Hand-over after the visit: foldable camera quadcopter

The customer sells to first-time pilots who want a small drone that goes in a bag and sends live pictures to a phone. They need 200,000 a year. The maker moulds small plastic parts and assembles toys. Assembly is by hand with simple press fixtures, and there must be no soldering once the body is being built.

What they asked for:

- **Size:** no more than 310 mm in either direction over the turning rotors. Folded without tools, it goes into a 160 × 100 × 60 mm pouch.
- **Mass:** no more than 150 g, ready to fly. No payload.
- **Flight:** 15 minutes of hover from a 3.7 V pack, drawing 16 W.
- **Battery:** comes out by hand and charges away from the aircraft through a micro-USB socket within two hours.
- **Camera:** live video. The pilot tilts the view in flight from level to at least 60° down. It must never touch the floor when the drone is standing.
- **Sensing:** notices an obstacle ahead, behind and on each side, and watches the ground to hold its place.
- **Lights:** two at the front, so that the pilot can see which way it points.
- **Arms:** stay open in flight by themselves.
- **Landing:** survives coming down at 1 m/s on a hard floor, again and again.
- **Blocked rotor:** a rotor caught in a curtain must not overheat motor or wiring.
- **Repair:** the owner replaces a broken blade with one small screwdriver, working from above.
- **Use:** indoors and in calm, dry weather, 0 to 40 °C.

## Design

## What hovering for 15 minutes demands

16 W for 0.25 h is 4.0 Wh. A pouch cell of 10 × 25 × 60 mm, labelled 1,800 mAh, holds 1.8 × 3.7 = 6.7 Wh, so hover may use 60% of the label.

My working mass is 112 g. Adding allowances piece by piece comes to about 128 g, an estimate until the first set is weighed. If 16 W holds at 112 g, 128 g takes 16 × (128 / 112)^1.5 = 19.5 W, or 4.9 Wh, so weight has to come off before release. At 112 g each rotor lifts 0.112 × 9.81 / 4 = 0.27 N. Ideal hover power falls in proportion to rotor diameter, so I want a large rotor that stays inside the 310 mm limit and clear of the body. I take 115 mm.

## Getting 279 mm into a 160 mm pouch

The rotor axes stand at x ±82 mm in front and ±79 mm behind. The discs sweep 279 × 256 mm.

| Choice | Taken | Weighed against it | Why it loses |
|---|---|---|---|
| Arm levels | Rear arms fold under the front ones | All four on one level | Arms of 65 and 71 mm, with pod and root radii, need 65 + 71 + 19 + 10 = 165 mm end to end |
| Blades | Hinged on the hub | Fixed | With the arms folded, 115 mm rotors laid lengthwise span 176 mm |
| Drive | 5:1 gears, 115 mm rotor | Direct drive, 55 mm rotor | 115 / 55 = 2.1 times the ideal power, so about 8.4 Wh |
| | | Direct drive, 115 mm rotor | 3.5 mN·m at 0.71 mN·m/A is 4.9 A in each motor, against 1.0 A with gears |
| Motor | Lying in the arm | Upright beside the shaft | Motor, pinion and two walls make a pod of 20.5 mm instead of 14.2 mm, just where the arms stack |
| Camera servo | Behind the camera, with a link | On the tilt axis | It would reach about 31 mm from the middle, past drums that end at 24.5 mm |

Front arms fold 105° rearward and rear arms 120° forward. Folded, with the blades laid back, the aircraft measures 144 × 88 × 50 mm. The rear arms go first, because a folded front leg stands in their sweep.

The price is a tight stack. The rear hub caps end at 29.0 mm and the cheeks begin at 29.4 mm. While the detent lifts an arm by 0.25 mm, only 0.15 mm is left. Moulding tolerances can use that up: their sum must be worked out, and the caps lowered if it is larger.

## Motor, gears and rotor

The bought motor is a coreless 8 × 16 mm type, 50,000 rpm free at 3.7 V. Its torque constant is 3.7 V / 5,236 rad/s = 0.71 mN·m/A.

- **Ratio:** 9 teeth drive 45, module 0.3. The rated 3.5 mN·m at the rotor is 0.7 mN·m at the motor, or 1.0 A before friction. Counted at the full 3.7 V, four motors at that torque would take 4 × 1.0 A × 3.7 V = 15 W before friction. Pulse-width control lowers that in hover, while friction and the electronics add to it, so the flight time has to be proved.
- **Reserve:** peak rotor torque is 4.7 mN·m. Thrust follows torque on a fixed-pitch rotor, so lift reserve over the rated point is 4.7 / 3.5 = 1.34. That suits calm air, not wind. It is counted from my working mass; at 128 g only 1.34 × 112 / 128 = 1.17 is left, so climbing and steering have to be tested at that weight.
- **Tooth load:** 4.7 mN·m at a 7.0 mm radius is 0.67 N. A blocked rotor makes it 7.8 × 0.71 × 5 / 7.0 = 4.0 N until the current is cut; whether the teeth bear that is still to be calculated.
- **Bearings:** a 1.47 mm steel shaft runs in two flanged bronze bushes. Wheel below and hub above trap them. The hub is pressed on over a feeler that leaves 0.15 mm of play.
- **Mesh:** the teeth engage 0.57 mm deep. A pip in the pod cover, 0.25 mm under the shaft, keeps them engaged if the hub ever creeps.

Six slots over each motor let the downwash in, and two in the cover let it out.

## Arms that stay open and legs that take the landing

Each arm turns on a 5.4 mm post of the lower shell. Lobes under its sleeve drop behind two 0.25 mm teeth, open and folded. A silicone ring, squeezed from 1.2 to 0.95 mm, is the spring. I estimate about 0.1 N·m to move an arm, some 20 times the rotor's peak torque.

The aircraft stands on two legs under the front pods and two feet under the tail. A leg loads its hinge at 65 + 4.6 = 69.6 mm. I estimate that the root yields from about 9.5 N on one leg. At 150 g and 1 m/s the front pair takes about half of 75 mJ, which needs 0.0375 / (½ × 19) = 3.9 mm of flex. This is the landing's weak spot: every such landing takes the root to yield, so it must be strengthened and sized for fatigue. How the stiff tail feet take the other half is also open. The flex also lacks room: the tilted camera clears the floor by 3.3 mm and the belly's screw heads by only 1.8 mm, so the body strikes first and the landing target is missed. Before release, front legs and tail feet must both grow by at least 3.9 − 1.8 = 2.1 mm, which brings the folded height to about 52 mm. Every height is counted from the floor, so body, arms, boards and leads have to be laid out that much higher with them. The model still has the shorter legs and feet.

## Tilting the camera

A 2 g servo and the camera have equal 7 mm cranks, so the motion is one to one over 75°. Foam washers drag with about 2 mN·m and take up the play. Even 10 g lying 5 mm off the axis adds only 0.5 mN·m. The servo is rated at 7 mN·m.

Lugs stop the camera 2° beyond each end. Its lowest corner sweeps a 13.5 mm radius about an axis 16.8 mm up, so at least 3.3 mm stays clear of the floor. The frame round the camera looks like a gimbal but does not steady the picture.

## Pieces and how they are made

At 200,000 a year moulds suit nearly every plastic piece. Walls are mostly 1.0 to 1.1 mm, with 1° of draft on most faces and 0.6° on many ribs.

| Pieces | Material | Process | What it asks of the shape |
|---|---|---|---|
| Shells, fascia, belly cover, arms, pod covers | ABS | Injection moulding | Each hollow toward one side; posts, stops and screw bosses moulded in |
| Camera bracket and housing, faceplate, bezels, button | ABS | Injection moulding | Housing split on the tilt axis; slides for cross holes |
| Battery tray and lid | ABS | Injection moulding, ultrasonic weld | Energy director on the lid's rim |
| Lenses, sensor window | PC | Injection moulding | Lens hollow round its LED; window a flat cover |
| Pinion, hub, hub cap | PA6 | Injection moulding | Pinion gated round its bore to run true |
| Crown wheel | Acetal | Injection moulding | Teeth face the mould's opening |
| Blades | PP | Injection moulding | Edges 0.7 mm, blunt enough to fill |
| Rotor shaft | Stainless steel 304 | Heading, grinding | Knurls for wheel and hub, one flat |
| Tilt link | Stainless steel 304 | Wire bending | Two right-angled ends |
| Circuit boards | FR4 | Etched, surface-mount and through-hole soldering | Flat outlines, sockets on the boards |

Motors, servo, cameras, cell, bushes, silicone parts, connectors and screws are bought. Simple press fixtures can't make the ultrasonic weld, so the cell's supplier must deliver the pack closed, at a price still to be asked.

## Power, sensing and leads

The pack slides in from the tail over 30° ramps onto a blade plug. Pulling it out isolates the aircraft. Its own charger gives 1.2 A: 1.8 / 1.2 = 1.5 h, about 100 minutes with the tapering end.

A blocked motor would draw up to 7.8 A through plugs rated at 2 A. The flight board therefore measures motor current and cuts all four motors within 20 ms.

Four infrared emitters look ahead, back and to each side. The side ones are toed 20° forward, past the rear blade tips. The infrared receivers, lamp LEDs and micro-USB socket aren't drawn yet, only the room for them. The bought video module in the belly carries the ground camera.

Motor leads run in the arm's channel and leave under the root's head, to lie free beside the hinge where the folding flank sweeps by. It could pinch them, so a guide has to be added. They end in keyed plugs, so the body goes together without solder; lamp and pack leads are soldered to their boards beforehand.

## Building and repairing it

1. Complete each arm with motor, gears and rotor, setting the hub's play before the pod is closed.
2. Build the camera and servo on their bracket and screw it to the lower shell.
3. Plug in the camera's lead and close the belly.
4. Fit the flight board, then the arms and rings.
5. Build up the top, plug everything in and close the shells with six screws from below.
6. Slide in the welded pack.

One screw in the hub cap frees both blades from above.

## Check against the brief

| Target | Verdict |
|---|---|
| 310 mm over the rotors | Met: 279 × 256 mm |
| Pouch 160 × 100 × 60 mm | Met: 144 × 88 × 50 mm, about 52 mm high on the longer legs, blades laid back by hand first |
| 150 g | 112 g planned, 128 g by allowances; to be tested |
| 15 minutes at 3.7 V and 16 W | 4.0 of 6.7 Wh at 112 g, but over 16 W at 128 g; to be tested once lightened |
| Removable pack, micro-USB, two hours | Removal met by a thumb latch; socket still to be drawn; charging, about 100 minutes, to be tested |
| Live video | Provided; to be tested |
| Tilt to 60° | Met: 75°, picture not steadied |
| Camera clear of the floor | Met: at least 3.3 mm |
| Obstacles on four sides, holding place | Provided, but infrared receivers still to be drawn; to be tested |
| Two front lights | Two lamps, 38 mm apart; their LEDs still to be drawn |
| Arms stay open | To be tested |
| 1 m/s landings | Missed: the body strikes before the legs have flexed. To be tested once that is cured; arm root is the weak spot |
| Blocked rotor | To be tested |
| Blade change | Met: one screw, from above |
| 0 to 40 °C, calm and dry | To be tested; motors and boards are unsealed |
| 200,000 a year, no solder in body assembly | No solder: met by plugs. Volume not shown: mould cavities and assembly time have to be worked out |

design.py (build123d, millimetres) builds the pieces and their assembly, and ends with product, the parts list, where each made piece names the folder of its shop programs. Its other words: bodies: what moves as one, the first standing still; joins: how the copies of a body hold; joints: a tree, each at 0 in the pose drawn; after: joints that move first; holds_by: the pair that keeps a setting, or hand, or load; stops: copies that meet at the end of a range; loops: pins that close a linkage; couples: gears, screws, belts and cables; followers: pushed along until they touch; cables: drawn only; order: each copy with the way it comes from, and how far; show: about six seconds of the product at work; comes_out: pulls right out; limbs: a latch, tab or flap that bends as part of its piece; yearly: how many are made in a year; spec: the ratings, loads, sizes and flows of such a product; drives: what moves each axis; tools: tool points with their payload; balances: it walks, flies, swims or balances. Part 1 of 3:

FILE: design.py
"""Folding camera quadcopter with four geared brushed motors. Nose toward -y, origin on the floor under the body's centre line."""

import math
from functools import cache

from build123d import *


SIDES = (1, -1)
UP = (Align.CENTER, Align.CENTER, Align.MIN)
DRAFT = 1
RIB_DRAFT = 0.6
WALL = 1.0
ROOF = 1.1  # wall of the upper shell and the fascia
RIB = 1.0
KNURL_BITE, BUSH_PRESS, PLUG_GRIP = 0.09, 0.02, 0.06  # on the diameter: a knurl in plastic, a flanged bush in ABS, a plug in its socket
PEG_PLAY, GLUE_PLAY = 0.2, 0.15  # on the diameter: a locating peg, a glued seat
LEAD_IN = 0.3

# Thread-forming screws: shank, pilot hole, clearance hole, room for the head
SMALL_D, SMALL_PILOT, SMALL_CLEAR, SMALL_HEAD = 1.4, 1.1, 1.6, 3.0
LARGE_D, LARGE_PILOT, LARGE_CLEAR, LARGE_HEAD = 1.7, 1.3, 1.9, 3.5
SMALL_L, HINGE_SCREW_L, NOSE_SCREW_L = 4, 5, 7
BOSS_D = 3.2
PILOT_DEPTH = 3.7

# Arms: hinge x and y, height of the root's top, how far the pod stands above it, length, angle from +x when open, and the fold
HINGE_X = 22
ARMS = {"front": dict(y=-47, top=40, rise=1.5, length=65, angle=-23, fold=105), "rear": dict(y=27, top=21, rise=0, length=71, angle=36, fold=-120)}
FRONT, REAR = ARMS["front"], ARMS["rear"]
ROTOR_POSE = {"front": 63, "rear": -62}
BLADE_POSE = {"front": (-2, 2), "rear": (-4, 5)}

# Hull, by rows along y: crown z; top edge x, z, radius; shoulder x, z, radius
HULL_ROWS = [
    (-66, 46.3, 21, 46.1, 7.5, 27.4, 39.4, 7),
    (-56, 48.3, 20.2, 47.5, 8, 28, 40.8, 5),
    (-46, 49.6, 19, 48.2, 8, 27.4, 42.2, 3.5),
    (-36, 50, 17, 48.6, 8, 26.6, 42.2, 3),
    (-29, 49.8, 15, 48.6, 6, 24.8, 42, 3),
    (-21, 48.8, 13.6, 47.9, 3.5, 20.4, 41.8, 3),
    (-12, 47.4, 13.2, 46.7, 2.5, 18.3, 40, 3),
    (6, 44, 13.2, 43.4, 2, 18.2, 36.3, 3),
    (24, 40.4, 13.2, 39.9, 2, 18.3, 32, 3),
    (41, 37.2, 13.4, 36.6, 2, 18.7, 29.3, 2),
    (56, 34, 12, 33, 2, 18.3, 24.5, 2),
]
CROWN_R = 120
HULL_BASE = 15
SEAM_Y = -64  # between fascia and shells
SEAM_GAP = 0.25
TAIL_Y = 54
TAIL_EDGE_Y, DECK_Y, DECK_Z = 41, 44, 30
PARTING_FRONT_Z, PARTING_REAR_Z = 33, 21.4
PARTING_RAMP_Y = (-12, 5)

# Scoop in the top, by rows along y: half width of its floor, then x and z where its flank would leave the hull
SCOOP_ROWS = [(-75, 10, 15, 43.9), (-64, 8, 15.5, 46.5), (-54, 8.8, 14.3, 48), (-42, 7.6, 11.2, 48.9), (-26, 5.4, 7.6, 49.4)]
SCOOP_Z, SCOOP_SLOPE = 44.3, 0.08  # floor at the seam, and its rise toward the tail
SCOOP_END_Y, SCOOP_RAMP = -31, 45
WINDOW = [(8.3, -53, 1.8), (6.1, -31.8, 1.8)]  # right half of the sensor window
WINDOW_T, WINDOW_SUNK, WINDOW_LEDGE = 1.0, 0.2, 1.2
SPINE_RECESS = [(8.8, -10, 1), (15.5, -19), (15.5, 38), (9, 24, 1)]
SPINE_RECESS_FLOOR = ((-20, 47.9), (40, 35.4))
TOP_SEAM = [(-58.5, 22), (-47, 21.9), (-37.5, 20.6), (-29, 18), (-21, 15.6), (-10, 15.1), (38, 15.1)]  # y and x of the groove along each flank
TOP_SEAM_W = 0.5
BROW_SLIT = ((18.6, -56.8), (23.2, -59.4))
BROW_SLIT_W = 1.2
SHOULDER = [(15, 15.5), (27.2, 22.8, 2), (27.2, 27.5, 6), (25.4, 34, 2), (15, 38.4)]  # over the rear hinge
SHOULDER_TOP = ((18, 28.8), (27.5, 22.8))
LOUVRE_Y, LOUVRE_X, LOUVRE_W = (22.5, 26.8, 31.1), (20, 24.2), 1.8

# Fascia and headlights
NOSE_Y, LAMP_FACE_Y = -72.5, -75
LAMP_X, LAMP_Z, LAMP_R = 19, 35.8, 7.1
BEZEL_D, BEZEL_BORE, BEZEL_H = 12.6, 10.7, 1.3
LENS_D, LENS_SUNK = 5.6, 2
LENS_FLANGE_D, LENS_SKIRT_H = 9, 3.2
LAMP_BOARD_D, THIN_BOARD_T = 9.6, 0.8
NOSE_HOLE_Z, NOSE_HOLE_D = 40.1, 2.8
ARCH_X, ARCH_Z = 9.4, 36.7
NOSE_SCREW = (13.2, -60.5)
TONGUE_W, TONGUE_T = 4.8, 1.0
FASCIA_SCREW, FASCIA_TAB_W, FASCIA_TAB_Z = (18, -61), 4, (41, 42.1)  # the upper tabs, screwed under the roof
NOSE_DASH_X, NOSE_DASH_W, NOSE_DASH_H = (2.6, 5.4), 0.5, 0.2  # grooves beside the nose hole
ECHO_SLOT_W, ECHO_SLOT_Z = 6, (33.4, 36.3)  # in the arch's ramp; the forward receiver looks level through it

# Lower shell
BELLY_Z, TUB_WALL = 4, 1.1
TUB = [(15.6, BELLY_Z, 2), (18, 7, 2), (18.5, 36)]  # right half of its section
TUB_FRONT_Y = -56
SHELF_Z = 29.4  # underside of the cheeks
SHELF = [(27.5, -68), (28, -56, 20), (27.2, -46, 20), (26.5, -39.8, 3), (15, -35.8)]
SHELF_INSET = 1.6
EAR_ROOM = [(18.5, 31.8, 0.5), (22.2, 34.4, 0.5), (18.5, 36.2, 0.5)]
FOOT = (11, 46)
FOOT_D = 4.2
HATCH_W, HATCH_Y, HATCH_L = 24, -41, 24
HATCH_SCREW_X, HATCH_LAP = 14, 1.6
BELLY_VENT_Y, BELLY_VENT = range(-8, 37, 4), (12, 1.4)

# Arm hinge
POST_D, PIVOT_BORE, SLEEVE_D, ROOT_D = 5.4, 5.6, 7.9, 10
POST_TOP = -2  # from the arm's top
HINGE_GAP, ROOT_GAP = 0.4, 0.25  # over and under the root, whose sleeve stands on a land
RING_BORE, RING_CORD, RING_SEAT_D, RING_SEAT_H, RING_BOSS_D = 5.5, 1.2, 8.8, 0.55, 7.8  # the ring is the detent's spring, squeezed by a fifth
# Detent: two lobes under the sleeve drop behind two teeth on the land, open and folded. Climbing them squeezes the ring from 5 to 26 N,
# which takes about 0.1 N m, or 1.7 N at the pod, against the rotor's 0.005 N m.
DETENT_LIFT, DETENT_W, DETENT_RAMP = 0.25, 0.9, 30
STOP_GAP, STOP_T, STOP_Z, STOP_RELIEF = 0.03, 1.3, 36, 0.5  # the front stops bear on the upper half of the arm
STOP_BRACE = (24.1, 25.2, -61.5, -48)  # x and y of the wall behind the open front arm's stop
EAR_TIE = (18.3, 19.7, 29, 36)  # x and y of the wall that ties the rear arm's stop to its hinge

# Arm, from the rotor's axis toward the hinge, z = 0 on its top: x, half width, radius of its top edges
BEAM_ROWS = [(5, 5.25, 2.6), (27, 5.25, 2.6), (42, 4.6, 2.6)]
ROOT_HALF_W, ROOT_EDGE_R, CREASE_X = 4.85, 1.1, (21, 19)  # from the hinge: where the round edges break into the root's flat panel
ARM_H, ROOT_H, ROOT_HEAD_H, ROOT_L = 11, 6.5, 4.6, 11
ARM_STEP_X = (45, 52.5)
ROOT_RIB_X = (7, 18)  # from the hinge, behind the faces that meet the stops
FLANK_END_X, FLANK_END_R = 4.2, 1.5  # from the hinge: where the flanks sweep up into the root's head
ROOT_WEB_Y = 2.5  # inner face of the webs that tie the flanks to the head
LEAD_NOTCH_W, LEAD_NOTCH_H = 4.2, 2.5
POD_R, POD_TOP, POD_SEAM, POD_EDGE_R = 9.5, 1.2, -8, 2.4
POD_WELL_R, POD_WELL_RIM_R, POD_WELL_Z = 4, 6.1, -1
POD_NECK = (12, 5.6)  # where the pod runs into the beam
POD_PINS = [(10.3, 6.1), (-8, 6.1)]
POD_RIB_D, POD_PIN_D, POD_PIN_H, POD_SLEEVE_D = 2.2, 1.1, 2.5, 3.3
ARM_SLOTS, ARM_SLOT_Y, ARM_SLOT_W = [(10.2, 13), (14.3, 18.2), (19.8, 24)], 1.8, 1.1
CRADLE_X = (13.65, 24.8)
MOTOR_PAD, MOTOR_PAD_X = (4, 5.5, 1.2), 21  # silicone between cover and motor, squeezed by a quarter
COVER_VENT = (14.8, 18.4, 0.6, 2.3)  # x and y of the two slots that let the downwash out under the motor
FLANGE_X, FLANGE_Y = (11, 28.5), (2.95, 4)  # the cover's stiffeners
COVER_BOTTOM, COVER_END_X, COVER_SCREW_X = -13, 44.5, 32
POD_LUG = (-12, 4.2)  # at the outer end of the cover; it carries the hook
CATCH_X, CATCH_W, CATCH_Z = -10.7, 2.2, -1.8  # the rib on the pod that the hook snaps over
HOOK_W, HOOK_BARB, HOOK_HEAD_H = 3.4, 0.7, 1.7
LEG_X, LEG_D, LEG_TIP_D = -4.6, 7.6, 3.8
POD_FOOT_H = 1.2

# Rotor drive
MOTOR_D, MOTOR_L, MOTOR_SHAFT_D, MOTOR_SHAFT_E, MOTOR_KNURL_D = 8, 16, 1, 5, 1.04  # coreless motor 816; knurls are drawn at their outer diameter
MOTOR_GRIP, MOTOR_PLAY = 0.04, 0.1  # a push fit in the arm's cradles; room in the cover's
MOTOR_X, MOTOR_Z = 9.8, -5.1
MODULE, PINION_TEETH, WHEEL_TEETH, PRESSURE_ANGLE = 0.3, 9, 45, 20
PINION_SHIFT, PINION_BACKLASH, WHEEL_BACKLASH, ROOT_CLEARANCE = 0.3, 0.02, 0.08, 0.18
PINION_X, PINION_L, PINION_BORE, PINION_LEAD_IN = 5.5, 2.5, 0.97, 0.1
WHEEL_INNER_R, WHEEL_R = 6.5, 7.45
WHEEL_WEB_Z, WHEEL_WEB_T, WHEEL_HUB_D, WHEEL_HUB_Z = -8.9, 0.9, 3.6, (-10.4, -6.5)  # thrust draws the hub against the lower bush
WHEEL_HOLES, WHEEL_HOLE_D, WHEEL_HOLE_R = 4, 3, 4.4
BUSH_BORE, BUSH_D, BUSH_L, BUSH_FLANGE_D, BUSH_FLANGE_T = 1.5, 3, 2, 4, 0.5
BUSH_TUBE_D, BUSH_TUBE_Z, BUSH_SEAT_H = 5, -6, 1.7
SHAFT_D, SHAFT_KNURL_D, SHAFT_HEAD_D, SHAFT_HEAD_H = 1.47, 1.53, 2.4, 0.6
SHAFT_KNURL_Z = (WHEEL_HUB_Z[0] + 0.5, WHEEL_HUB_Z[1] - 0.3)
SHAFT_JOURNAL_Z, SHAFT_TIP_D = POD_WELL_Z + BUSH_FLANGE_T + 0.1, 1.44  # the knurled tip passes through the bushes
SHAFT_TOP, SHAFT_FLAT_Z, SHAFT_FLAT = 3.1, 0.8, 0.55  # the flat's distance from the axis
END_FLOAT = 0.15  # the hub is pressed down on a feeler while the pod is open and the shaft's head stands on an anvil
PIP_D, PIP_GAP = 1.6, 0.25  # a pip in the cover keeps the shaft from dropping out of the mesh, which is 0.57 deep
GEAR_RATIO = WHEEL_TEETH / PINION_TEETH

# Rotor, on the same z as the arm
PIVOT_R, PIVOT_D = 6.5, 3
HUB_L, HUB_W, HUB_STEM_D = 19.8, 6.6, 4
HUB_STEM_Z, HUB_PLATE_Z, HUB_PLATE_T = POD_WELL_Z + BUSH_FLANGE_T + END_FLOAT, 2.7, 1.2
CAP_Z, CAP_TOP, CAP_HOLE_D, CAP_RIB, CAP_POCKET_H = 6.1, 8, 2.6, 0.8, 0.9
CAP_PEG_D, CAP_PEG_H, CAP_PEG_PLAY = 1.3, 1.5, 0.1  # pegs in the hollow pivots clock the cap
HUB_SCREW_D, HUB_SCREW_L, HUB_SCREW_HEAD = 1.2, 3.5, (2.3, 0.5)  # sunk in the cap's middle hole; it frees both blades from above
HUB_SCREW_PITCH, HUB_SCREW_PILOT, HUB_SCREW_CLEAR = 0.4, 0.95, 1.3
BLADE_Z, BLADE_ROOT_T, BLADE_EYE_D, BLADE_BORE, BLADE_PAD_L = 5, 2, 6.4, 3.2, 7
# Blade, by rows from its pivot: leading edge y, z; trailing edge y, z; camber; thickness
BLADE_ROWS = [
    (2, 2.2, 0, -2.2, 0, 0.05, 1.3),
    (3.8, 4.4, 0.3, -3.8, -0.3, 0.1, 1.3),
    (6, 5.4, 0.8, -5.3, -1.1, 0.3, 1.2),
    (9, 5.7, 1.6, -6.6, -2.3, 0.6, 1.1),
    (11.5, 5.6, 1.9, -7, -2.8, 0.8, 1.1),
    (25, 4.6, 1.9, -5.6, -1.7, 0.7, 1),
    (48.5, 3, 1.4, -3, -0.2, 0.45, 0.85),
    (51, 2, 1.1, -2.2, 0.1, 0.25, 0.8),
]
BLADE_STATIONS, BLADE_BULGE = [0, 0.15, 0.4, 0.7, 1], [0, 0.65, 1, 0.7, 0]  # along the chord, and the share of camber and thickness there
BLADE_EDGE_T = 0.7  # blunt enough to fill
BLADE_LEAD, BLADE_LAG = 113.5, 108.5  # how far a blade swings forward and back until it meets the hub

# Camera, about its tilt axis
TILT_Y, TILT_Z, TILT_RANGE = -71, 16.8, 75
SNOUT_W, SNOUT_H, SNOUT_Z, SNOUT_L, SNOUT_R = 17.6, 13.4, 1.8, 5, 4
CAMERA_W, CAMERA_BOTTOM, CAMERA_TOP, CAMERA_L, CAMERA_R = 18.8, -5.4, 10, 11, 3.5
CAMERA_WALL, CAMERA_DRAFT = 1.1, 1.2
FACEPLATE_W, FACEPLATE_H, FACEPLATE_R, FACEPLATE_T, FACEPLATE_SUNK = 16.2, 11.7, 3.3, 1, 0.3
PAD_W, PAD_H, PAD_R, PAD_PROUD = 10.4, 9.2, 2.2, 0.7  # the raised field round the lens, which locates the faceplate
EYE_X, EYE_Z, EYE_D = 1.6, 3.2, 4.6
INNER_DRUM_X, INNER_DRUM_R, STUB_D = (11.8, 16), 6, 5
DRUM_PEG_Z, DRUM_PEG_D, DRUM_PEG_H = 3.6, 1.5, 2
GIMBAL_ARM = [(-12, 4.4), (-8.4, 4.4), (-8.4, -4), (-3, -4), (-3, -8.9), (-8.8, -8.9), (-12, -5.6)]
GIMBAL_FRAME = [(-14.2, -4), (-14.2, -12, 0.6), (12.3, -12, 0.6), (14, -8), (14, -4), (12, -4), (12, -6.2), (8.7, -8.2), (-11.9, -8.2), (-11.9, -4)]
GIMBAL_ARM_L, GIMBAL_FRAME_L = 3.6, 2.4
YAW_STEPS = [(4.8, -4.6, -7.2), (4.4, -7, -11.4), (5.6, -11.1, -12.3)]  # radius, top, bottom
CAMERA_VENTS, CAMERA_VENT_PITCH, CAMERA_VENT_Y, CAMERA_VENT_D = 6, 1.7, 2.2, 1
CAMERA_SCREW = (-5.9, 1.8)
LEAD_X, LEAD_Z, LEAD_W, LEAD_T = 0.6, -1.5, 6, 0.2  # the camera's flat lead, where it leaves the back wall
LEAD_SLOT_H, LEAD_WINDOW_Z, LEAD_SOCKET_Y = 1.2, 24.4, 8.7
SENSOR_W, SENSOR_L = 8, 3
DRUM_X, DRUM_R, DRUM_CHAMFER = (16.6, 24.5), 6.4, 2.6
DRUM_NOTCH, DRUM_NOTCH_D, DRUM_NOTCH_Y = (22.7, 3.9), 2.2, -1.5  # x and z of the notch in each outer drum's chamfer, and its floor
TILT_PIN_D, TILT_PIN_L, TILT_PIN_RIDGE_D, TILT_BORE = 2, 12, 2.15, 2.06  # grooved pin, ISO 8741
TILT_WASHER_D, TILT_WASHER_BORE, TILT_WASHER_T = 7, 2.6, 1  # foam between the drums: 2 mN m of drag and no side play
TILT_STOP_X, TILT_STOP_T, TILT_STOP_Y, TILT_OVERRUN = (12.2, 15.2), 1.7, (6.4, 8.5), 2  # the camera's end stops lie just beyond its range
BRACKET_FLANGE_T = 1.1
BRACKET_SCREW, BRACKET_FOOT_H, BRACKET_RIB_L = (13.5, -53.2), 3.6, 2  # two feet, screwed to the tub's floor
SERVO_Y, SERVO_X, SERVO_L, SERVO_T = -51.8, (-5.8, 9.6), 16, 8.2
CRANK_R, HORN_X, HORN_T, HORN_HUB_X = 7, 11.6, 1.3, (10.9, 13.4)
SPLINE_D, SPLINE_END_X, SPLINE_GRIP = 2.5, 12.6, 0.04
LINK_D, LINK_BEND_R, LINK_HOLE, LINK_CHAMFER = 0.8, 1, 0.85, 0.2
LINK_X = (7.4, 10.5, 13.6)  # the end in the camera, the rod, the end in the horn
CLAW_W, CLAW_BARB, CLAW_END_Y = 6, 0.8, SERVO_Y - SERVO_T / 2 + SERVO_L + 0.1  # the barbs reach past the servo's rounded edges

# Battery
PACK_W, PACK_Y, PACK_Z, PACK_SPLIT = 28.2, (-19, 60), (5.5, 18.5), 14.2
PACK_RAMP, PACK_NOSE_H = 30, (1.2, 2.9)  # the slope of every lead-in, and how much it takes off the pack's nose below and above
WELD_RIDGE = (0.5, 0.35)  # foot and height of the energy director on the lid's rim
GRIP_RIB_Y, GRIP_RIB_H, GRIP_LIP_W, GRIP_LIP_H = (56, 58.2), 0.8, 16, 1.6
PACK_CAP_Y, PACK_PLAY = 54.2, 0.2
CELL_W, CELL_L, CELL_T, CELL_Y, CELL_BOARD_L = 25, 60, 10, 28.3, 1.5  # pouch cell 102560, its protection board at the front end
CHARGER_W, CHARGER_L, CHARGER_Y, CHARGER_Z = 25.6, 13, -11.3, 10
CHARGE_LAMP, LAMP_HOLE_D = (-11, -1.1), 1.8
USB_X, USB_W = 7.8, 8.4
CONTACT_W, CONTACT_L, CONTACT_H, CONTACT_PITCH = 7.6, 6, 3.4, 4
CONTACT_LEAD_IN = 0.5
POWER_PLUG_W, POWER_PLUG_L, POWER_PLUG_Z = 9, 4, (10.5, 15)
# Latch: a tapered tongue on a cross bar over the closed roof, which is its stop. It lets go at about 4 N.
LATCH_W, LATCH_ROOT_Y, LATCH_TIP_Y, LATCH_BARB = 12, 41, 58.8, 0.65
LATCH_Z, LATCH_TIP_Z, LATCH_TOP, LATCH_PAD_Z = 19.5, 20.3, PARTING_REAR_Z - 0.2, 22.2  # its underside at root and tip, its top, the thumb pad
LATCH_BAR_W, LATCH_BAR_L = 24.6, 2.2
LATCH_PRESS = round(math.degrees(math.atan((LATCH_TIP_Z - PACK_Z[1]) / (LATCH_TIP_Y - LATCH_ROOT_Y))), 1)
PACK_TONGUE_X = 14.8
RAIL_X, RAIL_Y, HOLD_DOWN_Y = 8, (-17, 53), (13, 41)
GUIDE_Y, GUIDE_TOP, GUIDE_PLAY = (-17, 45), 8, (0.1, 0.25)  # the side guides close in toward the plug

# Boards
BOARD_W, BOARD_Y, BOARD_Z, BOARD_T = 24.8, (-26.5, 52), 22.4, 1
BOARD_EAR_X, BOARD_EAR_Y, BOARD_EAR_L = 16.2, 46.5, 6
BOARD_SCREW = (9.4, -23.5)
HOLDER_WALL = 1.4
POWER_PAD_Y = PACK_Y[0] - PACK_PLAY - HOLDER_WALL - POWER_PLUG_L / 2 - 0.1
MOTOR_SOCKETS = {"front": (7.5, -1.5), "rear": (7.5, 29)}
SIGNAL_SOCKETS = {3: (6, -15.5), 4: (-6, -15.5), 6: (0, -10)}  # servo, video module, sensor board
MOTOR_SOCKET_TURN, SIGNAL_SOCKET_TURN = {1: 0, -1: 180}, {3: 180, 4: 180, 6: 0}  # by side and by ways: each key faces as its footprint does
SH_PITCH, SH_H, SH_PLUG_H, PH_PITCH, PH_H, PH_PLUG_H = 1, 4.25, 6.3, 2, 6, 8  # JST SH and PH
SIDE_LED_Y, TAIL_EYE_X, EYE_HOLE_D = 9.2, 8, 3
SIDE_LED_TOE = 20  # the side emitters look this far forward, past the tips of the rear blades
LED_AXIS_H, LED_REACH, LED_PITCH = 2, 7, 2.54  # a bent 3 mm LED: axis over the board, tip from its legs
SIDE_LED_X, TAIL_LED_Y, NOSE_LED_Y = 9.9, 45.4, -64.5
BUTTON_Y, BUTTON_D, BUTTON_FLANGE_D, BUTTON_FLANGE_T, BUTTON_PROUD = 48.6, 5.6, 7.4, 0.9, 0.8
BUTTON_GRIP, BUTTON_SOCKET_H = 0.07, 2  # it is pressed on the switch's key, and its flange stands clear of the deck
STATUS_LAMP = (-8, 45.8)
SWITCH_W, SWITCH_H, SWITCH_BODY_H, SWITCH_KEY_D, SWITCH_TRAVEL = 6, 6, 3.5, 3.5, 0.25
BUTTON_Z = BOARD_Z + BOARD_T + SWITCH_H - BUTTON_SOCKET_H
SENSOR_BOARD_W, SENSOR_BOARD_Y = 17, (-66.3, -33)
SENSOR_BOARD_Z = NOSE_HOLE_Z - LED_AXIS_H - THIN_BOARD_T
SENSOR_SCREW, SENSOR_SOCKET_Y = (5.4, -57), -37
LAMP_SOCKET, LAMP_PAD_PITCH, LAMP_PAD_DROP = (4.2, -49.5), 2.2, 2.2
CELL_PAD_X, CELL_PAD_Y, THERMISTOR_PAD = (-2, 2), 4.5, (-8.9, 5.2)
LEG_HOLE_D, PH_HOLE_D, WIRE_HOLE_D = 0.9, 0.75, 1.2
VIDEO_W, VIDEO_Z, VIDEO_SCREW = 22, 8.8, (8.6, 8.6)
FLOW_EYE_D = 4


# ---------------------------------------------------------------- outlines and drafted bodies


def tan(degrees):
    return math.tan(math.radians(degrees))


def polar(length, degrees, start=(0, 0)):
    return start[0] + length * math.cos(math.radians(degrees)), start[1] + length * math.sin(math.radians(degrees))


def spot(u, v, w, axis):
    """The point u, v across an axis and w along it."""
    return Vector(*{"x": (w, u, v), "y": (u, w, v), "z": (u, v, w)}[axis])


def both_sides(half):
    """A whole outline from its right half."""
    return [*half, *((-c[0], *c[1:]) for c in reversed(half) if c[0])]


def on_side(corners, side):
    return [(side * c[0], *c[1:]) for c in corners]


def oblong(u0, u1, v0, v1, radius=0):
    return [(u0, v0, radius), (u1, v0, radius), (u1, v1, radius), (u0, v1, radius)]


def centred(u, v, width, height, radius=0):
    return oblong(u - width / 2, u + width / 2, v - height / 2, v + height / 2, radius)


def inset(corners, by):
    """The outline moved inward; rounded corners keep their centres."""
    points = [Vector(*c[:2]) for c in corners]
    turn = math.copysign(1, sum(a.cross(b).Z for a, b in zip(points, points[1:] + points[:1])))
    moved = []
    for k, corner in enumerate(corners):
        a, b = (points[k] - points[k - 1]).normalized(), (points[(k + 1) % len(points)] - points[k]).normalized()
        point = points[k] + Vector(-a.Y - b.Y, a.X + b.X) * (turn * by / (1 + a.dot(b)))
        radius = corner[2] if len(corner) > 2 else 0
        moved.append((point.X, point.Y, max(radius - math.copysign(1, a.cross(b).Z * turn) * by, 0.2) if radius else 0))
    return moved


def contour(corners, w, axis="z"):
    """A closed wire of lines and arcs through corners (u, v, radius), at w along the axis."""
    points, count = [Vector(*c[:2]) for c in corners], len(corners)
    legs = [((points[k - 1] - p).normalized(), (points[(k + 1) % count] - p).normalized()) for k, p in enumerate(points)]
    halves = [math.radians(a.get_angle(b)) / 2 for a, b in legs]
    reach = [c[2] / math.tan(h) if len(c) > 2 else 0 for c, h in zip(corners, halves)]
    room = [min(1, 0.98 * (points[k] - points[k - 1]).length / max(reach[k] + reach[k - 1], 1e-9)) for k in range(count)]
    bends = []
    for k, (p, (a, b), half) in enumerate(zip(points, legs, halves)):
        t = reach[k] * min(room[k], room[(k + 1) % count])
        bend = (p + a * t, p + (a + b).normalized() * (t * (1 - math.sin(half)) / math.cos(half)), p + b * t) if t else (p,)
        bends.append([spot(q.X, q.Y, w, axis) for q in bend])
    edges = []
    for bend, following in zip(bends, bends[1:] + bends[:1]):
        if len(bend) == 3:
            edges.append(Edge.make_three_point_arc(*bend))
        edges.append(Edge.make_line(bend[-1], following[0]))
    return Wire(edges)


def prism(corners, start, end, draft=0, axis="z"):
    """An outline drawn from start to end along an axis; it narrows by the draft on the way, or widens if that is negative."""
    sketch, length = Face(contour(corners, start, axis)), abs(end - start)
    with BuildPart() as body:
        if draft:
            loft([sketch, Face(contour(inset(corners, length * tan(draft)), end, axis))], ruled=True)
        else:
            extrude(sketch, amount=length, dir=spot(0, 0, end - start, axis).normalized())
    return body.solid()


def peg(u, v, d, start, end, draft=0, axis="z"):
    """A round pin or hole of diameter d at its start."""
    plane, length = Plane(spot(u, v, start, axis), z_dir=spot(0, 0, end - start, axis)), abs(end - start)
    with BuildPart(plane) as body:
        if draft:
            Cone(d / 2, d / 2 - length * tan(draft), length, align=UP)
        else:
            Cylinder(d / 2, length, align=UP)
    return body.solid()


def mouth(u, v, d, at, inward, lead=LEAD_IN, axis="z"):
    """The lead-in chamfer of a hole whose mouth lies at "at"."""
    return peg(u, v, d + 2 * lead, at, at + inward * (lead + 0.05), 45, axis)


def turned(profile):
    """A body of revolution about z from corners (radius, z, rounding)."""
    with BuildPart() as body:
        revolve(Face(contour(profile, 0, "y")), Axis.Z)
    return body.solid()


def across(corners, half=40):
    """A side outline (y, z) drawn right across the body."""
    return prism(corners, -half, half, axis="x")


def even(rows, count):
    """Rows at even steps, on curves that pass through the given ones and never overshoot them."""
    rates = [[(v - u) / (b[0] - a[0]) for u, v in zip(a, b)] for a, b in zip(rows, rows[1:])]
    slopes = [rates[0], *([2 * p * q / (p + q) if p * q > 0 else 0 for p, q in zip(a, b)] for a, b in zip(rates, rates[1:])), rates[-1]]
    out = []
    for i in range(count):
        at = rows[0][0] + (rows[-1][0] - rows[0][0]) * i / (count - 1)
        k = max(j for j in range(len(rows) - 1) if rows[j][0] <= at + 1e-9)
        h = rows[k + 1][0] - rows[k][0]
        t = (at - rows[k][0]) / h
        out.append([(1 + 2 * t) * (1 - t) ** 2 * a + t * (1 - t) ** 2 * h * p + t * t * (3 - 2 * t) * b + t * t * (t - 1) * h * q for a, b, p, q in zip(rows[k], rows[k + 1], slopes[k], slopes[k + 1])])
    return out


# ---------------------------------------------------------------- the body's skin


@cache
def hull(wall=0):
    """The upper body, or the surface that lies a wall's depth under it."""
    sections = []
    for y, crown, x1, z1, r1, x2, z2, r2 in even(HULL_ROWS, 17):
        half = [(0, crown, CROWN_R), (x1, z1, r1), (x2, z2, r2), (x2 + (z2 - HULL_BASE) * tan(DRAFT), HULL_BASE)]
        sections.append(contour(inset(both_sides(half), wall), y, "y"))
    return Solid.make_loft(sections)


def scoop_floor(y):
    return SCOOP_Z + SCOOP_SLOPE * (y - SEAM_Y)


def over_scoop_floor(depth):
    """All that lies above a plane this far under the scoop's floor."""
    return across([(-80, scoop_floor(-80) - depth), (-20, scoop_floor(-20) - depth), (-20, 70), (-80, 70)])


@cache
def scoop(wall=0):
    """The valley between the headlight barrels, grown by a wall."""
    sections = []
    for y, floor_x, x, z in even(SCOOP_ROWS, 10):
        floor = scoop_floor(y)
        flank = (floor_x + 2 * (x - floor_x), floor + 2 * (z - floor))
        sections.append(contour(inset(both_sides([(floor_x, floor, 3), flank, (flank[0], 60)]), -wall), y, "y"))
    foot = (SCOOP_END_Y + wall / math.sin(math.radians(SCOOP_RAMP)), scoop_floor(SCOOP_END_Y))
    ramp = across([(-80, 30), polar(-8, SCOOP_RAMP, foot), polar(30, SCOOP_RAMP, foot), (-80, 70)])
    return Solid.make_loft(sections) & ramp


def spine_recess(side, wall=0):
    (y0, z0), (y1, z1) = SPINE_RECESS_FLOOR
    return prism(inset(on_side(SPINE_RECESS, side), -wall), 34, 50, -DRAFT) & across([(y0, z0 - wall), (y1, z1 - wall), (y1, 60), (y0, 60)])


@cache
def top_seam():
    """The groove along the right flank: a notch with a level floor, so that it leaves the mould."""
    sections = []
    for y, x in even(TOP_SEAM, 25):
        floor = max(hit.Z for hit, _ in hull().find_intersection_points(Axis((x + TOP_SEAM_W / 2, y, 0), (0, 0, 1)))) - 0.05
        sections.append(contour([(x - TOP_SEAM_W / 2, floor), (x + 2, floor), (x + 2, floor + 2), (x - TOP_SEAM_W / 2 - 0.1, floor + 2)], y, "y"))
    return Solid.make_loft(sections)


def under_shoulder_top(side, depth):
    return prism(inset(on_side([(10, SHOULDER_TOP[0][1]), *SHOULDER_TOP, (31, 20.6), (31, 10), (10, 10)], side), depth), 10, 45, axis="y")


def shoulder(side, wall=0):
    """The louvred fairing over a rear hinge."""
    plan = inset(on_side(SHOULDER, side), wall - (PARTING_REAR_Z - HULL_BASE) * tan(DRAFT))
    return prism(plan, HULL_BASE + 2, 32, DRAFT) & under_shoulder_top(side, wall)


@cache
def upper_form(wall=0):
    """The upper shell as a full body, or a surface inside it."""
    tail = [(-80, 5), (TAIL_Y + (PARTING_REAR_Z - 5) * tan(DRAFT), 5), (TAIL_Y - (DECK_Z - PARTING_REAR_Z) * tan(DRAFT), DECK_Z, 1.6), (DECK_Y, DECK_Z, 0.5), (TAIL_EDGE_Y - 12, 65), (-80, 65)]
    with BuildPart() as form:
        add(hull(wall))
        add(across(inset(tail, wall)), mode=Mode.INTERSECT)
        add(scoop(wall), mode=Mode.SUBTRACT)
        add([spine_recess(side, wall) for side in SIDES], mode=Mode.SUBTRACT)
        add([shoulder(side, wall) for side in SIDES])
    return form.part


def parting(start=-100, end=100):
    """The seam between upper and lower shell, as y and z."""
    return [(start, PARTING_FRONT_Z), (PARTING_RAMP_Y[0], PARTING_FRONT_Z), (PARTING_RAMP_Y[1], PARTING_REAR_Z), (end, PARTING_REAR_Z)]


def upper_bounds():
    return across([*parting(SEAM_Y), (100, 70), (SEAM_Y + (70 - PARTING_FRONT_Z) * tan(RIB_DRAFT), 70)])


def lower_bounds():
    lean = tan(RIB_DRAFT)
    return across([*parting(SEAM_Y, TAIL_Y), (TAIL_Y - PARTING_REAR_Z * lean, 0), (TUB_FRONT_Y + SHELF_Z * lean, 0), (TUB_FRONT_Y, SHELF_Z), (SEAM_Y + 0.04, SHELF_Z)])


def tub(wall=0, front=TUB_FRONT_Y - 1):
    return prism(inset(both_sides(TUB), wall), front, TAIL_Y + 2, axis="y")


def shelf(wall=0):
    """The tray under the cheeks, which carries the front hinges."""
    levels = [(SHELF_INSET, SHELF_Z + wall), (0.02, PARTING_FRONT_Z - 0.9 + wall / 2), (-0.02, PARTING_FRONT_Z + 1)]
    return Solid.make_loft([contour(inset(both_sides(SHELF), wall + less), z) for less, z in levels], ruled=True)


def arm_flank(arm, folded, along):
    """A point beside the right arm's root, on the flank that meets the stop, this far from the hinge."""
    angle = arm["angle"] + arm["fold"] * folded
    outward = angle + math.copysign(90, arm["fold"]) * (1 if folded else -1)
    return polar(along, angle, polar(ROOT_HALF_W - (ARM_H - ROOT_H) * tan(DRAFT) + STOP_GAP, outward, (HINGE_X, arm["y"])))


def fold_stop_y(arm, x):
    """Where a wall at x must end so that the folded arm lies against it."""
    (x0, y0), (x1, y1) = arm_flank(arm, True, 0), arm_flank(arm, True, 10)
    return y0 + (y1 - y0) * (x - x0) / (x1 - x0)


def front_pocket(side):
    """What the front arm sweeps out of the cheek; its front edge is the stop of the open arm."""
    waist = TUB[-1][0] + 0.1
    plan = [arm_flank(FRONT, False, 0), arm_flank(FRONT, False, 14), (36, -13), (waist, -13), (waist, FRONT["y"])]
    relieved = [*((x, y - STOP_RELIEF) for x, y in plan[:2]), *plan[2:]]
    knee, roof = FRONT["y"] + ROOT_L - 1, FRONT["top"] + HINGE_GAP
    headroom = across([(-70, 20), (0, 20), (0, roof - knee * beam_slope(FRONT)), (knee, roof), (-70, roof)])
    return (prism(on_side(plan, side), PARTING_FRONT_Z - 0.5, 46, RIB_DRAFT) & headroom) + prism(on_side(relieved, side), PARTING_FRONT_Z - 0.5, STOP_Z, RIB_DRAFT)


def front_stops(side):
    """The braced wall that the open front arm lies against, the gusset behind the folded arm's stop, and that stop."""
    near, far = (arm_flank(FRONT, False, along) for along in (4.6, 11))
    face = [(near[0], near[1] + 0.3), (far[0], far[1] + 0.3), (far[0], far[1] - STOP_T), (near[0], near[1] - STOP_T)]
    near, far = (arm_flank(FRONT, True, ROOT_RIB_X[1] + way * STOP_T / 2) for way in (-1, 1))
    plans = [face, oblong(*STOP_BRACE), oblong(13, 28, near[1], far[1]), [near, far, (TUB[-1][0], far[1]), (TUB[-1][0], near[1])]]
    return [prism(on_side(plan, side), STOP_Z, top, -RIB_DRAFT) for plan, top in zip(plans, (50, 50, 50, 43))]


def rear_pocket(side):
    """What the rear arm sweeps out of the lower shell; its two edges are the stops."""
    floor, stop = REAR["top"] - ROOT_H - ROOT_GAP, fold_stop_y(REAR, TUB[1][0] + 0.2)
    heel = arm_flank(REAR, False, -1.2)
    plan = [(15, stop), (36, stop), arm_flank(REAR, False, 16), heel, (15, heel[1] + 0.8)]
    return prism(on_side(plan, side), floor, PARTING_REAR_Z + 1, -RIB_DRAFT) + peg(side * HINGE_X, REAR["y"], ROOT_D + 0.6, floor, PARTING_REAR_Z + 1, -RIB_DRAFT)


def window_layer(margin, top, bottom):
    """The sensor window's outline less a margin, between two depths under the scoop's floor."""
    return (prism(inset(both_sides(WINDOW), margin), 40, 52) & over_scoop_floor(bottom)) - over_scoop_floor(top)


def upper_openings():
    """What the cavity's steel sinks into the upper shell."""
    rebate = WINDOW_T + WINDOW_SUNK
    (x0, y0), (x1, y1) = BROW_SLIT
    slit = [(x0, y0 - BROW_SLIT_W / 2, 0.4), (x1, y1 - BROW_SLIT_W / 2, 0.4), (x1, y1 + BROW_SLIT_W / 2, 0.4), (x0, y0 + BROW_SLIT_W / 2, 0.4)]
    tools = [window_layer(-0.1, -0.4, rebate)]
    for side in SIDES:
        tools.append(prism(on_side(slit, side), 42, 52, -DRAFT))
        for y in LOUVRE_Y:
            tools.append(prism(on_side(oblong(*LOUVRE_X, y - LOUVRE_W / 2, y + LOUVRE_W / 2, 0.5), side), 22, 31, -DRAFT) - under_shoulder_top(side, ROOF + 0.1))
    return tools


def eye_pins(length=3):
    """The four holes that the side and tail emitters and the tail receiver look through."""
    z, inner = BOARD_Z + BOARD_T + LED_AXIS_H, SIDE_LED_X + LED_REACH
    y = SIDE_LED_Y - (LED_REACH + WALL) * tan(SIDE_LED_TOE)
    flanks = [peg(y, z, EYE_HOLE_D + 0.4, side * inner, side * (inner + length), axis="x") for side in SIDES]
    return flanks + [peg(side * TAIL_EYE_X, z, EYE_HOLE_D, TAIL_LED_Y + LED_REACH, TAIL_LED_Y + LED_REACH + length, axis="y") for side in SIDES]


def cross_rib(side, x0, x1, y, start, end, draft):
    return prism(on_side(oblong(x0, x1, y - RIB / 2, y + RIB / 2), side), start, end, draft)


def make_upper_shell():
    inner_wall, rib_x = TUB[-1][0] - ROOF, BOARD_W / 2 + 0.4
    ribs, stubs, pilots = [window_layer(-WALL, -0.5, WINDOW_T + WINDOW_SUNK + WALL)], [], []
    for side in SIDES:  # bosses and ribs
        for arm in ARMS.values():
            ring_seat, foot = arm["top"] + HINGE_GAP, arm["top"] + POST_TOP
            ribs.append(peg(side * HINGE_X, arm["y"], RING_BOSS_D, ring_seat, ring_seat + 10, -DRAFT))
            stubs.append(peg(side * HINGE_X, arm["y"], POST_D, ring_seat, foot, DRAFT))
            pilots.append(peg(side * HINGE_X, arm["y"], LARGE_PILOT + 0.05, foot, foot + HINGE_SCREW_L + (1.6 if arm is FRONT else -0.4), RIB_DRAFT))
        ribs.append(prism(on_side(oblong(inner_wall + 0.2, inner_wall + 1.5, fold_stop_y(FRONT, TUB[-1][0] + 0.6), -13.5), side), PARTING_FRONT_Z, 50, -RIB_DRAFT))
        *braces, fold_stop = front_stops(side)
        ribs += [*braces, prism(on_side(oblong(*EAR_TIE), side), PARTING_REAR_Z, 32, -RIB_DRAFT), prism(on_side(EAR_ROOM, side), PARTING_REAR_Z, 32, -RIB_DRAFT)]
        stubs += [fold_stop, prism(inset(on_side(EAR_ROOM, side), PEG_PLAY / 2), PARTING_REAR_Z, PARTING_REAR_Z - 2, DRAFT)]
        ribs.append(peg(side * NOSE_SCREW[0], NOSE_SCREW[1], BOSS_D + 0.4, PARTING_FRONT_Z, 50, -RIB_DRAFT))
        stubs.append(peg(side * NOSE_SCREW[0], NOSE_SCREW[1], BOSS_D + 0.4, PARTING_FRONT_Z, SHELF_Z + WALL + TONGUE_T, DRAFT))
        pilots.append(peg(side * NOSE_SCREW[0], NOSE_SCREW[1], LARGE_PILOT + 0.1, SHELF_Z, SHELF_Z + NOSE_SCREW_L, RIB_DRAFT))
        ribs.append(peg(side * FASCIA_SCREW[0], FASCIA_SCREW[1], BOSS_D, FASCIA_TAB_Z[1], 50, -DRAFT))
        pilots.append(peg(side * FASCIA_SCREW[0], FASCIA_SCREW[1], SMALL_PILOT + 0.05, FASCIA_TAB_Z[0], FASCIA_TAB_Z[0] + SMALL_L + 0.55, RIB_DRAFT))
        ribs.append(peg(side * SENSOR_SCREW[0], SENSOR_SCREW[1], BOSS_D, SENSOR_BOARD_Z + THIN_BOARD_T, 50, -DRAFT))
        pilots.append(peg(side * SENSOR_SCREW[0], SENSOR_SCREW[1], SMALL_PILOT + 0.05, SENSOR_BOARD_Z, SENSOR_BOARD_Z + SMALL_L + 0.7, RIB_DRAFT))
        ribs.append(cross_rib(side, rib_x, inner_wall + 2, BOARD_EAR_Y, BOARD_Z + BOARD_T, 40, -RIB_DRAFT))
        for y in HOLD_DOWN_Y:  # these keep the battery down and locate the lower shell
            ribs.append(cross_rib(side, rib_x, inner_wall + 2, y, PARTING_REAR_Z, 50, -RIB_DRAFT))
            stubs.append(cross_rib(side, rib_x, inner_wall - 0.3, y, PARTING_REAR_Z, PACK_Z[1] + PACK_PLAY, 0))
    with BuildPart() as room:
        add(upper_form(ROOF))
        add(ribs, mode=Mode.SUBTRACT)
    with BuildPart() as shell:
        add(upper_form())
        add(upper_bounds(), mode=Mode.INTERSECT)
        add([top_seam(), top_seam().mirror(Plane.YZ)], mode=Mode.SUBTRACT)
        add([*(front_pocket(side) for side in SIDES), *upper_openings()], mode=Mode.SUBTRACT)
        add(room.part, mode=Mode.SUBTRACT)
        add(stubs)
        add([window_layer(WINDOW_LEDGE, 0, 4), peg(0, BUTTON_Y, BUTTON_D + 0.4, DECK_Z - 2, DECK_Z + 1), peg(*STATUS_LAMP, LAMP_HOLE_D, DECK_Z - 2, DECK_Z + 1), *eye_pins(), *pilots], mode=Mode.SUBTRACT)
    return shell.part


def detent_tooth(height=DETENT_LIFT):
    """A ridge with ramped flanks that runs across a hinge along x, standing on z = 0."""
    half = [(DETENT_W / 2 + (DETENT_LIFT - z) / tan(DETENT_RAMP), z) for z in (-0.1, height)]
    return prism(both_sides(half), -SLEEVE_D, SLEEVE_D, axis="x")


def detent_teeth(arm, side):
    """The two teeth on a hinge's land, which point the way the arm does when it is half folded."""
    place = Location((side * HINGE_X, arm["y"], arm["top"] - ROOT_H), (0, 0, side * (arm["angle"] + arm["fold"] / 2)))
    return place * (detent_tooth() & peg(0, 0, SLEEVE_D - 0.1, -1, 1))


def detent_relief(arm):
    """What is taken off the foot of an arm's sleeve to leave its two lobes."""
    swing, depth = abs(arm["fold"]) / 2, DETENT_LIFT + 0.05
    with BuildPart() as relief:
        add([Rot(0, 0, side * swing) * detent_tooth(depth) for side in SIDES])
        add([prism([(0, 0), polar(SLEEVE_D, side * swing), polar(SLEEVE_D, side * (180 - swing))], -0.1, depth) for side in SIDES])
        add(peg(0, 0, SLEEVE_D + 0.4, -1, 1), mode=Mode.INTERSECT)
    return Pos(arm["length"], 0, -arm["rise"] - ROOT_H) * relief.part


def hinge_wells():
    """Counterbores from below for the four hinge screws."""
    wells = []
    for side in SIDES:
        for arm in ARMS.values():
            seat = arm["top"] + POST_TOP - WALL
            wells.append(peg(side * HINGE_X, arm["y"], LARGE_HEAD - 0.1, seat, seat - 10, -RIB_DRAFT))
    return wells


def foot_room(side):
    return peg(side * FOOT[0], FOOT[1], FOOT_D - 2 * WALL, WALL, BELLY_Z + TUB_WALL + 0.1, -4)


def ear_room(side, wall=0):
    """Cores out the corner behind a rear arm's stop, and takes the upper shell's peg."""
    return prism(inset(on_side(EAR_ROOM, side), -wall), PARTING_REAR_Z + 0.1, REAR["top"] - ROOT_H - 0.4 - wall, DRAFT)


def mouth_ramp(side, outer):
    """The slanted wall that steers the pack between its guides and carries the flight board's ear."""
    x, y, thick = PACK_W / 2 + PACK_PLAY + 0.1, GUIDE_Y[1] + 0.5, RIB / math.cos(math.radians(PACK_RAMP))
    end = y + (outer - x) / tan(PACK_RAMP)
    return on_side([(x, y - 0.6), (x + thick - 0.35, y - 0.6), (outer + thick, end), (outer, end), (x, y)], side)

def make_lower_shell():
    floor, inner_wall = BELLY_Z + TUB_WALL, TUB[1][0] - WALL
    front, back = ((PACK_W / 2 - (PACK_SPLIT - GUIDE_TOP) * tan(DRAFT) + play, y) for play, y in zip(GUIDE_PLAY, GUIDE_Y))
    rail = [(RAIL_Y[0], floor - 0.3), (RAIL_Y[0] + 0.1, PACK_Z[0]), (RAIL_Y[1] - (PACK_Z[0] - floor + 0.3) / tan(PACK_RAMP), PACK_Z[0]), (RAIL_Y[1], floor - 0.3)]
    with BuildPart() as shell:
        add([tub(), shelf()])
        add([tub(TUB_WALL, TUB_FRONT_Y - 0.05), shelf(WALL)], mode=Mode.SUBTRACT)
        for side in SIDES:  # ears under the rear hinges
            ear = on_side([(inner_wall + 0.5, 17), *SHOULDER[1:4], (inner_wall + 0.5, 37.8)], side)
            add(prism(ear, PARTING_REAR_Z, REAR["top"] - ROOT_H - 1.6, DRAFT))
        add(lower_bounds(), mode=Mode.INTERSECT)
        add([rear_pocket(side) for side in SIDES], mode=Mode.SUBTRACT)
        for side in SIDES:  # inside
            for arm in ARMS.values():
                top, land = arm["top"] + POST_TOP, arm["top"] - ROOT_H
                add(peg(side * HINGE_X, arm["y"], SLEEVE_D, land, SHELF_Z + 0.5 if arm is FRONT else land - 2 * ROOT_GAP, -DRAFT))
                add(Pos(side * HINGE_X, arm["y"]) * turned([(0, top), (POST_D / 2 - 0.3, top), (POST_D / 2 - 0.02, top - 0.3), (POST_D / 2 + 0.03, land - 0.4), (0, land - 0.4)]))
                add(detent_teeth(arm, side))
            add(prism(rail, side * (RAIL_X - RIB / 2), side * (RAIL_X + RIB / 2), axis="x"))
            guides = [prism(on_side([front, (front[0] + RIB, front[1]), (back[0] + RIB, back[1]), back], side), GUIDE_TOP, BELLY_Z, -DRAFT)]
            guides.append(prism(mouth_ramp(side, inner_wall + 0.6), PARTING_REAR_Z - 0.1, BELLY_Z, -RIB_DRAFT))
            guides.append(prism(inset(mouth_ramp(side, inner_wall - 1), 0.02), BOARD_Z, PARTING_REAR_Z - 0.2))
            guides.append(peg(side * BOARD_SCREW[0], BOARD_SCREW[1], BOSS_D, BOARD_Z, BELLY_Z, -RIB_DRAFT))
            guides.append(peg(side * HATCH_SCREW_X, HATCH_Y, BOSS_D, BELLY_Z + 4.6, BELLY_Z, -DRAFT))
            add([guide & tub(WALL / 2) for guide in guides])
            add(peg(side * FOOT[0], FOOT[1], FOOT_D, 0, BELLY_Z + 0.2, -4))
        add(prism(centred(0, POWER_PAD_Y, POWER_PLUG_W + 2 * HOLDER_WALL, POWER_PLUG_L + 2 * HOLDER_WALL), POWER_PLUG_Z[1] - 1, floor - 0.3, -RIB_DRAFT))
        pocket = centred(0, POWER_PAD_Y, POWER_PLUG_W + PEG_PLAY, POWER_PLUG_L + PEG_PLAY)  # the holder that backs the plug, notched for its blades
        holes = [prism(inset(pocket, 0.08), floor, POWER_PLUG_Z[1], -RIB_DRAFT), prism(inset(pocket, 0.05), POWER_PLUG_Z[1] - 1.05 - LEAD_IN, POWER_PLUG_Z[1] - 0.9, -45)]
        holes.append(prism(centred(0, POWER_PAD_Y + POWER_PLUG_L / 2, CONTACT_PITCH + 1.4, 3.6), CHARGER_Z + THIN_BOARD_T + 0.5, POWER_PLUG_Z[1], -2))
        holes.append(prism(centred(0, HATCH_Y, HATCH_W, HATCH_L, 2), BELLY_Z - 1, floor + 0.5))
        holes += [prism(centred(0, y, *BELLY_VENT, 0.5), BELLY_Z - 1, floor + 0.5) for y in BELLY_VENT_Y]
        for side in SIDES:
            holes += [peg(side * HINGE_X, arm["y"], LARGE_CLEAR, arm["top"], arm["top"] - 5) for arm in ARMS.values()]
            holes.append(peg(side * NOSE_SCREW[0], NOSE_SCREW[1], LARGE_CLEAR, SHELF_Z - 1, SHELF_Z + 2))
            holes.append(peg(side * BOARD_SCREW[0], BOARD_SCREW[1], SMALL_PILOT, BOARD_Z, BOARD_Z - PILOT_DEPTH))
            holes.append(peg(side * HATCH_SCREW_X, HATCH_Y, SMALL_PILOT, BELLY_Z - 1, BELLY_Z + 5))
            holes += [peg(side * BRACKET_SCREW[0], BRACKET_SCREW[1], SMALL_CLEAR, BELLY_Z - 1, floor + 0.2), foot_room(side), ear_room(side)]
        add(holes + hinge_wells(), mode=Mode.SUBTRACT)
    return shell.part


@cache
def fascia_form(wall=0):
    """Two barrels and the bridge between them, from the nose back to the seam."""
    _, crown, x1, z1, r1, x2, z2, r2 = even(HULL_ROWS, 62)[1]
    r, cut = LAMP_R + 0.3, (LAMP_R + 0.3) * tan(22.5)
    front = [(0, LAMP_Z + r + 0.7, 30), (LAMP_X + cut, LAMP_Z + r, r - 0.3), (LAMP_X + r, LAMP_Z + cut, r - 0.3), (LAMP_X + r, LAMP_Z - cut, r - 0.3), (LAMP_X + cut, LAMP_Z - r, r - 0.3), (ARCH_X + 0.8, LAMP_Z - r, 2.5), (ARCH_X, ARCH_Z, 1.2)]
    back = [(0, crown, 30), (x1, z1, r1), (x2, z2, r2), (x2 + 0.1, PARTING_FRONT_Z - 1, 5), (x1 + 2.5, LAMP_Z - r - 0.2, 5), (ARCH_X + 1.6, LAMP_Z - r - 0.2, 2.5), (ARCH_X - 1.2, SHELF_Z, 1.2)]
    start, end = NOSE_Y + wall, SEAM_Y - SEAM_GAP + wall / 4
    share = wall / (SEAM_Y - NOSE_Y)
    front = [tuple(a + (b - a) * share for a, b in zip(p, q)) for p, q in zip(front, back)]
    form = Solid.make_loft([contour(inset(both_sides(front), wall * 1.1), start, "y"), contour(inset(both_sides(back), wall * 1.1), end, "y")], ruled=True)
    return form - scoop(wall)


def lamp_axis(side):
    """A lamp's own z points forward from its face."""
    return Location((side * LAMP_X, LAMP_FACE_Y, LAMP_Z), (90, 0, 0))


def lamp_bowl():
    """The bezel's groove and the reflector, sunk into a barrel's face."""
    outer, inner = (BEZEL_D + GLUE_PLAY) / 2, (BEZEL_BORE - GLUE_PLAY) / 2
    return turned([(0, 1), (outer, 1), (outer, 0.2 - BEZEL_H), (inner, 0.2 - BEZEL_H), (inner, -0.3), (inner - 0.5, -0.3), ((LENS_D + GLUE_PLAY) / 2, -LENS_SUNK), (0, -LENS_SUNK)])


def tongue_pins(below=1):
    """The screw holes of the fascia's tongues and tabs."""
    pins = [peg(side * NOSE_SCREW[0], NOSE_SCREW[1], LARGE_CLEAR, SHELF_Z + WALL + TONGUE_T + 0.3, SHELF_Z - below) for side in SIDES]
    return pins + [peg(side * FASCIA_SCREW[0], FASCIA_SCREW[1], SMALL_CLEAR, FASCIA_TAB_Z[1] + 0.3, SHELF_Z - below) for side in SIDES]


def make_fascia():
    depth, seat = NOSE_Y - LAMP_FACE_Y, SHELF_Z + WALL
    with BuildPart() as fascia:
        add(fascia_form())
        add(fascia_form(ROOF), mode=Mode.SUBTRACT)
        for side in SIDES:
            add(lamp_axis(side) * turned([(0, 0), (LAMP_R, 0, 0.3), (LAMP_R + 0.1, -depth - 0.3), (0, -depth - 0.3)]))
            x = side * NOSE_SCREW[0]  # tongues that the nose screws clamp between the shells
            add(prism(centred(x, seat + TONGUE_T / 2, TONGUE_W, TONGUE_T), NOSE_SCREW[1] + 2.4, SEAM_Y - 0.5, -RIB_DRAFT, "y"))
            add(prism(oblong(x - TONGUE_W / 2, x + TONGUE_W / 2, SHELF_Z - 0.4, seat + TONGUE_T + 0.04), SEAM_Y - SEAM_GAP - 0.1, NOSE_Y + 0.5, -RIB_DRAFT, "y"))
            x = side * FASCIA_SCREW[0]
            add(prism(oblong(x - FASCIA_TAB_W / 2, x + FASCIA_TAB_W / 2, *FASCIA_TAB_Z), FASCIA_SCREW[1] + 2, NOSE_Y + 0.5, -RIB_DRAFT, "y"))
        holes = [peg(0, NOSE_HOLE_Z, NOSE_HOLE_D, NOSE_Y - 1, NOSE_Y + 3, axis="y"), mouth(0, NOSE_HOLE_Z, NOSE_HOLE_D, NOSE_Y, 1, axis="y"), *tongue_pins()]
        holes.append(prism(oblong(-ECHO_SLOT_W / 2, ECHO_SLOT_W / 2, *ECHO_SLOT_Z, 0.6), NOSE_Y - 1, SEAM_Y, axis="y"))
        for side in SIDES:
            holes.append(prism(on_side(oblong(*NOSE_DASH_X, NOSE_HOLE_Z - NOSE_DASH_W / 2, NOSE_HOLE_Z + NOSE_DASH_W / 2), side), NOSE_Y + NOSE_DASH_H, NOSE_Y - 0.1, -10, "y"))
            holes.append(lamp_axis(side) * lamp_bowl())
            holes.append(lamp_axis(side) * turned([(0, -1), ((LENS_D + GLUE_PLAY) / 2, -1), ((LENS_D + GLUE_PLAY) / 2, -LENS_SUNK - ROOF), (LENS_FLANGE_D / 2 + 0.4, -LENS_SUNK - ROOF), (LENS_FLANGE_D / 2 + 0.6, -depth - 8.6), (0, -depth - 8.6)]))
        add(holes, mode=Mode.SUBTRACT)
    return fascia.part


def make_bezel():
    with BuildPart() as bezel:
        with BuildSketch(Plane.XY.offset(0.2 - BEZEL_H)):
            Circle(BEZEL_D / 2)
            Circle(BEZEL_BORE / 2, mode=Mode.SUBTRACT)
        extrude(amount=BEZEL_H)
        fillet(bezel.edges().group_by(Axis.Z)[-1], 0.25)
    return bezel.part


def lens_room(wall=0):
    back = -LENS_SUNK - ROOF
    return turned([(0, back + 0.2 + wall), (LENS_D / 2 - 1.1 + wall, back + 0.2 + wall), (LENS_D / 2 - 1 + wall, back - 1 + wall), (LENS_FLANGE_D / 2 - 1.05 + wall, back - 1 + wall), (LENS_FLANGE_D / 2 - 1 + wall, back - LENS_SKIRT_H - 0.1), (0, back - LENS_SKIRT_H - 0.1)])


def make_lens():
    back, r = -LENS_SUNK - ROOF, LENS_D / 2
    with BuildPart() as lens:
        add(turned([(0, 0.7 - LENS_SUNK), (r, 0.5 - LENS_SUNK, 0.5), (r, back), (LENS_FLANGE_D / 2 - 0.05, back), (LENS_FLANGE_D / 2, back - LENS_SKIRT_H), (0, back - LENS_SKIRT_H)]))
        add(lens_room(), mode=Mode.SUBTRACT)  # round the LED
    return lens.part


def make_sensor_window():
    with BuildPart() as window:
        add(prism(inset(both_sides(WINDOW), 0.05), 0, WINDOW_T, DRAFT))
    return window.part


def make_power_button():
    with BuildPart() as button:
        with BuildSketch():
            Circle(BUTTON_FLANGE_D / 2)
        extrude(amount=BUTTON_FLANGE_T)
        with BuildSketch(Plane.XY.offset(BUTTON_FLANGE_T)):
            Circle(BUTTON_D / 2)
        extrude(amount=DECK_Z + BUTTON_PROUD - BUTTON_Z - BUTTON_FLANGE_T, taper=DRAFT)
        fillet(button.edges().sort_by(Axis.Z)[-1], 0.5)
        Hole((SWITCH_KEY_D - BUTTON_GRIP) / 2, BUTTON_SOCKET_H)
        add(mouth(0, 0, SWITCH_KEY_D - BUTTON_GRIP, 0, 1), mode=Mode.SUBTRACT)
    return button.part


def video_screws():
    return [(side * VIDEO_SCREW[0], HATCH_Y - side * VIDEO_SCREW[1]) for side in SIDES]
